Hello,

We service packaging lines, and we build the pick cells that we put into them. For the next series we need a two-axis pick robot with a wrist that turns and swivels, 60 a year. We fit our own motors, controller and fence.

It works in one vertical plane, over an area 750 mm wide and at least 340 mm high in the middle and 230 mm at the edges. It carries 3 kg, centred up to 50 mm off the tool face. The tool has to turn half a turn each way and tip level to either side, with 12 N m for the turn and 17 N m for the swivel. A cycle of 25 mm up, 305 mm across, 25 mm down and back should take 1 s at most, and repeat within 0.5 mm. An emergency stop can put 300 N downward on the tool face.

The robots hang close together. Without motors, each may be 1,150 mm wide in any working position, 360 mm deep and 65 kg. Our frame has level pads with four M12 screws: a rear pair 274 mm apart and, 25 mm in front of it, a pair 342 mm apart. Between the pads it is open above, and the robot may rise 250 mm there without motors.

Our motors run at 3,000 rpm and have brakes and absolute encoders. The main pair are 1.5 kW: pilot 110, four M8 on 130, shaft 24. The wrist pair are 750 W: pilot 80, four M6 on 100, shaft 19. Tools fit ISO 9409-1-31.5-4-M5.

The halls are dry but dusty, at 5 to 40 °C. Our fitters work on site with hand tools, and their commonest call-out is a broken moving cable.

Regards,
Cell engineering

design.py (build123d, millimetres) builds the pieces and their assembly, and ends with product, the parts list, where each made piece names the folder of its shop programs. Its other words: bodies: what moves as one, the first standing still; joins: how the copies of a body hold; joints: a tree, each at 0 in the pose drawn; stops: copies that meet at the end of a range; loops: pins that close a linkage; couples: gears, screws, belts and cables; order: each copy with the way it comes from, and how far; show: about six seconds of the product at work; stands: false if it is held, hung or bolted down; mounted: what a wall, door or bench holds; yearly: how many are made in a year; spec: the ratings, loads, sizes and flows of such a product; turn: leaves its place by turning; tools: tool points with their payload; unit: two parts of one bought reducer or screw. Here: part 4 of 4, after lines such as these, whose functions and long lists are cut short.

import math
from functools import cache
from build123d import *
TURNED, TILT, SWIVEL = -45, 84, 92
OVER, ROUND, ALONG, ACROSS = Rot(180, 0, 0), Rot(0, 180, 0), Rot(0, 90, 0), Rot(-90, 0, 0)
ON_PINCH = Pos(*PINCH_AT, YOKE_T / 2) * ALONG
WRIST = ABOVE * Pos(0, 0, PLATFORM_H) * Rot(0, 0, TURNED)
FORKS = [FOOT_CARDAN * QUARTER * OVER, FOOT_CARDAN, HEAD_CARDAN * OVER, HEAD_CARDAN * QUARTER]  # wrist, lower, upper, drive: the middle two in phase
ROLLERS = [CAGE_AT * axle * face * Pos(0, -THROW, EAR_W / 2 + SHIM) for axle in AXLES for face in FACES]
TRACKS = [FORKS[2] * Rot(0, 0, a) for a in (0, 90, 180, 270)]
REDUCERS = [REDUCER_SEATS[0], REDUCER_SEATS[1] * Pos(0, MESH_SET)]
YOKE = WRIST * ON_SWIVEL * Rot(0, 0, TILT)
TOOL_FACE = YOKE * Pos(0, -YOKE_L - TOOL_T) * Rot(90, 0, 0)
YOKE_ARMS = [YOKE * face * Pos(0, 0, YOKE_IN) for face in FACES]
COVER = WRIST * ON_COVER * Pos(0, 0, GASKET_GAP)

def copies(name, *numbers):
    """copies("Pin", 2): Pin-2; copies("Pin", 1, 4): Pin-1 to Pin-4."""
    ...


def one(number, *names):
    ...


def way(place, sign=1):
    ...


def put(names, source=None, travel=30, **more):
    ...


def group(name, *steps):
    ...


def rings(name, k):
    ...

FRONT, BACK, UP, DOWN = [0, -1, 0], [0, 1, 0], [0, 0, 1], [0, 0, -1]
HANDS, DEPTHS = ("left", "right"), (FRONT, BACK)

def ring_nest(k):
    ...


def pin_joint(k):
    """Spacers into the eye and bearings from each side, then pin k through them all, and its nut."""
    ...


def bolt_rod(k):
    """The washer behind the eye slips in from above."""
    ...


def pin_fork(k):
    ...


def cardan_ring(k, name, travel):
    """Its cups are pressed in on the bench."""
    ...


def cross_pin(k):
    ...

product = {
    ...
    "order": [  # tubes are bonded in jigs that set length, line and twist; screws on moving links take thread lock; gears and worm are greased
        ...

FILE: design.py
        group("wrist", put("Wrist housing-1"),
              group("worm", put("Worm shaft-1"), put(rings("Worm bearing", 1), UP, 45), put("Worm nut-1", UP), put("Worm shims-1", DOWN, 35), put("Worm key-1", way(WRIST * ALONG), 10),
                    put("Worm-1", DOWN, 35), put("Worm shims-2", DOWN), put(rings("Foot bearing", 1), DOWN), put("Foot washer-1", DOWN), put("Shaft screw-1", DOWN)),
              put("@worm", UP, 70), put("Worm cap-1", UP), put(copies("Worm cap screw", 1, 4), UP), put("Worm wheel-1", way(COVER), 50),
              group("swivel shaft", put("Swivel shaft-1"), put("Wheel key-1", way(YOKE * ALONG), 10)), put("@swivel shaft", way(YOKE), 50),
              *[put(part, way(COVER), 15) for part in ("Cover gasket-1", "Wrist cover-1", copies("Cover screw", 1, 4))],
              *[put(part, way(arm), 20) for k, arm in enumerate(YOKE_ARMS, 1) for part in (*one(k, "Limit pin", "Wheel shims"), rings("Swivel bearing", k), *one(k, "Yoke arm", "Yoke washer", "Yoke screw"))],
              *[put(f"Pinch screw-{k}", way(arm * ON_PINCH), 22) for k, arm in enumerate(YOKE_ARMS, 1)],
              put("Tool flange-1", way(TOOL_FACE), 20), put(copies("Flange screw", 1, 4), way(TOOL_FACE), 30), put("@inner telescope", UP), cross_pin(1)),
        group("platform", put("Platform-1"), put("Blanking screw-1", FRONT, 15), put(rings("Turn bearing", 1), DOWN), put("Turn ring-1", DOWN), put(copies("Ring screw", 6, 9), DOWN),
              *[step for k in range(5, 9) for step in ring_nest(k)]),
        put("@platform", DOWN, 130),
        *pin_joint(3), *pin_joint(4),
        *bolt_rod(6), *bolt_rod(8),
        put("Wrist fork-1", UP, 110), put("@wrist", DOWN, 800), put(copies("Neck screw", 1, 4), DOWN, 70),
        *cardan_ring(1, "lower ring", 770), *pin_fork(1),
        group("rollers", put("Roller cage-1"), *[put(part, way(place), 30) for k, place in enumerate(ROLLERS, 1) for part in (f"Roller shim-{k}", rings("Roller", k), *one(k, "Eccentric bush", "Roller screw"))]),
        group("carriage", put("Lower fork-1"), put("Closing buffer-1", UP, 40), put("Telescope tube-1", UP, 50), put("Guide sleeve-1", UP, 160)),

        group("outer telescope", put("Square tube-1"), *[put(f"Roller track-{k}", way(place * Rot(0, 0, 45) * ALONG), 20) for k, place in enumerate(TRACKS, 1)],
              put("Opening buffer-2", DOWN, 65), put("Opening buffer-1", DOWN, 45), put("Piston-1", DOWN), put("Tube foot-1", DOWN, 40), put(copies("Piston screw", 1, 4), DOWN),
              put("@rollers", UP, 120), put("@carriage", DOWN, 470), put(copies("Cage screw", 1, 4), UP, 25), put("Upper fork-1", UP, 50)),
        put("@outer telescope", UP, 780), *pin_fork(2),
        *cardan_ring(2, "upper ring", 140), *pin_fork(3),
        group("drive fork", put("Drive fork-1"), put(rings("Thin bearing", 1), DOWN, 60)),  # on the bench, prongs up: the ring lies on its shoulder until the compound has cured
        group("wrist drive", put("Drive housing-1"), put(copies("Lid dowel", 1, 2), UP), put(rings("Main bearing", 9), UP, 80), put(rings("Main bearing", 10), UP, 80), put("Bearing ring-1", UP, 60),
              put(copies("Ring screw", 1, 5), UP, 60), put("@drive fork", DOWN, 100), put("Outer gear key-1", path=[way(FORKS[3] * ALONG, 4.2), [0, 0, 40]]), put("Outer gear-1", UP, 50), put("Bearing nut-5", UP, 30)),
        # Until its end screw is tight, the inner shaft is held up by its joint yoke, through the open sides of the upper cardan
        put("@wrist drive", UP, 140), put(copies("Housing screw", 1, 4), UP, 110), *pin_fork(4),
        put("Inner gear key-1", way(FORKS[3] * ALONG), 10), put("Inner gear-1", UP, 30), put("Gear shims-1", UP, 15),
        put("Drive lid-1", UP), put(copies("Lid screw", 1, 6), UP), put(rings("Top bearing", 1), UP), put("Top washer-1", UP), put("Shaft screw-2", UP),
        *[step for k, place in enumerate(REDUCERS, 1) for step in (
            group(f"reducer {k}", put(one(k, "Reducer case", "Reducer output", "Reducer input")), put(f"Pinion key-{k}", way(place * ALONG), 10), put(f"Pinion-{k}", DOWN, 40), put(f"Pinion washer-{k}", DOWN), put(f"Pinion screw-{k}", DOWN)),
            put(f"@reducer {k}", UP, 70))],
        put("Mesh screw-1", BACK, 20),  # set before the reducer's screws are torqued; the adapters then cover those
        *[step for k in (1, 2) for step in (
            put(copies("Reducer screw", 4 * k - 3, 4 * k), UP, 60), put(f"Wrist adapter-{k}", UP, 40), put(copies("Wrist adapter screw", 4 * k - 3, 4 * k), UP, 60), put(f"Port plug-{k}", DEPTHS[k - 1], 15))],
    ],
    "show": [
        {"move": {"left shoulder": 2, "right shoulder": -52, "turn": 0, "swivel": -TILT}, "seconds": 0.9},
        {"move": {"left shoulder": -22, "right shoulder": -66}, "seconds": 0.6},
        {"move": {"left shoulder": 2, "right shoulder": -52}, "seconds": 0.6},
        {"move": {"left shoulder": -10, "right shoulder": -10, "turn": 90}, "seconds": 0.7},
        {"move": {"left shoulder": -52, "right shoulder": 2, "turn": 180, "swivel": 0}, "seconds": 0.8},
        {"move": {"left shoulder": -66, "right shoulder": -22}, "seconds": 0.6},
        {"move": {"left shoulder": -52, "right shoulder": 2}, "seconds": 0.6},
        {"move": {"left shoulder": 0, "right shoulder": 0, "turn": 0}, "seconds": 1.2},
    ],
    "spec": {
        "grams": 55000,
        "mates": [["Tool flange-1", "PCD 31.5"], *[[copy, "PCD 130"] for copy in copies("Motor adapter", 1, 2)], *[[copy, "PCD 100"] for copy in copies("Wrist adapter", 1, 2)]],
        "loads": [*[{"joint": f"{hand} shoulder", "newton_metres": 85} for hand in HANDS], {"joint": "turn", "newton_metres": 12}, {"joint": "swivel", "newton_metres": 17},
                  {"on": "Tool flange-1", "newtons": 300, "way": DOWN}],  # 3 kg at 10 g: an emergency stop on the way down
    },
    "stands": False,
    "mounted": copies("Mounting lug", 1, 2),
}
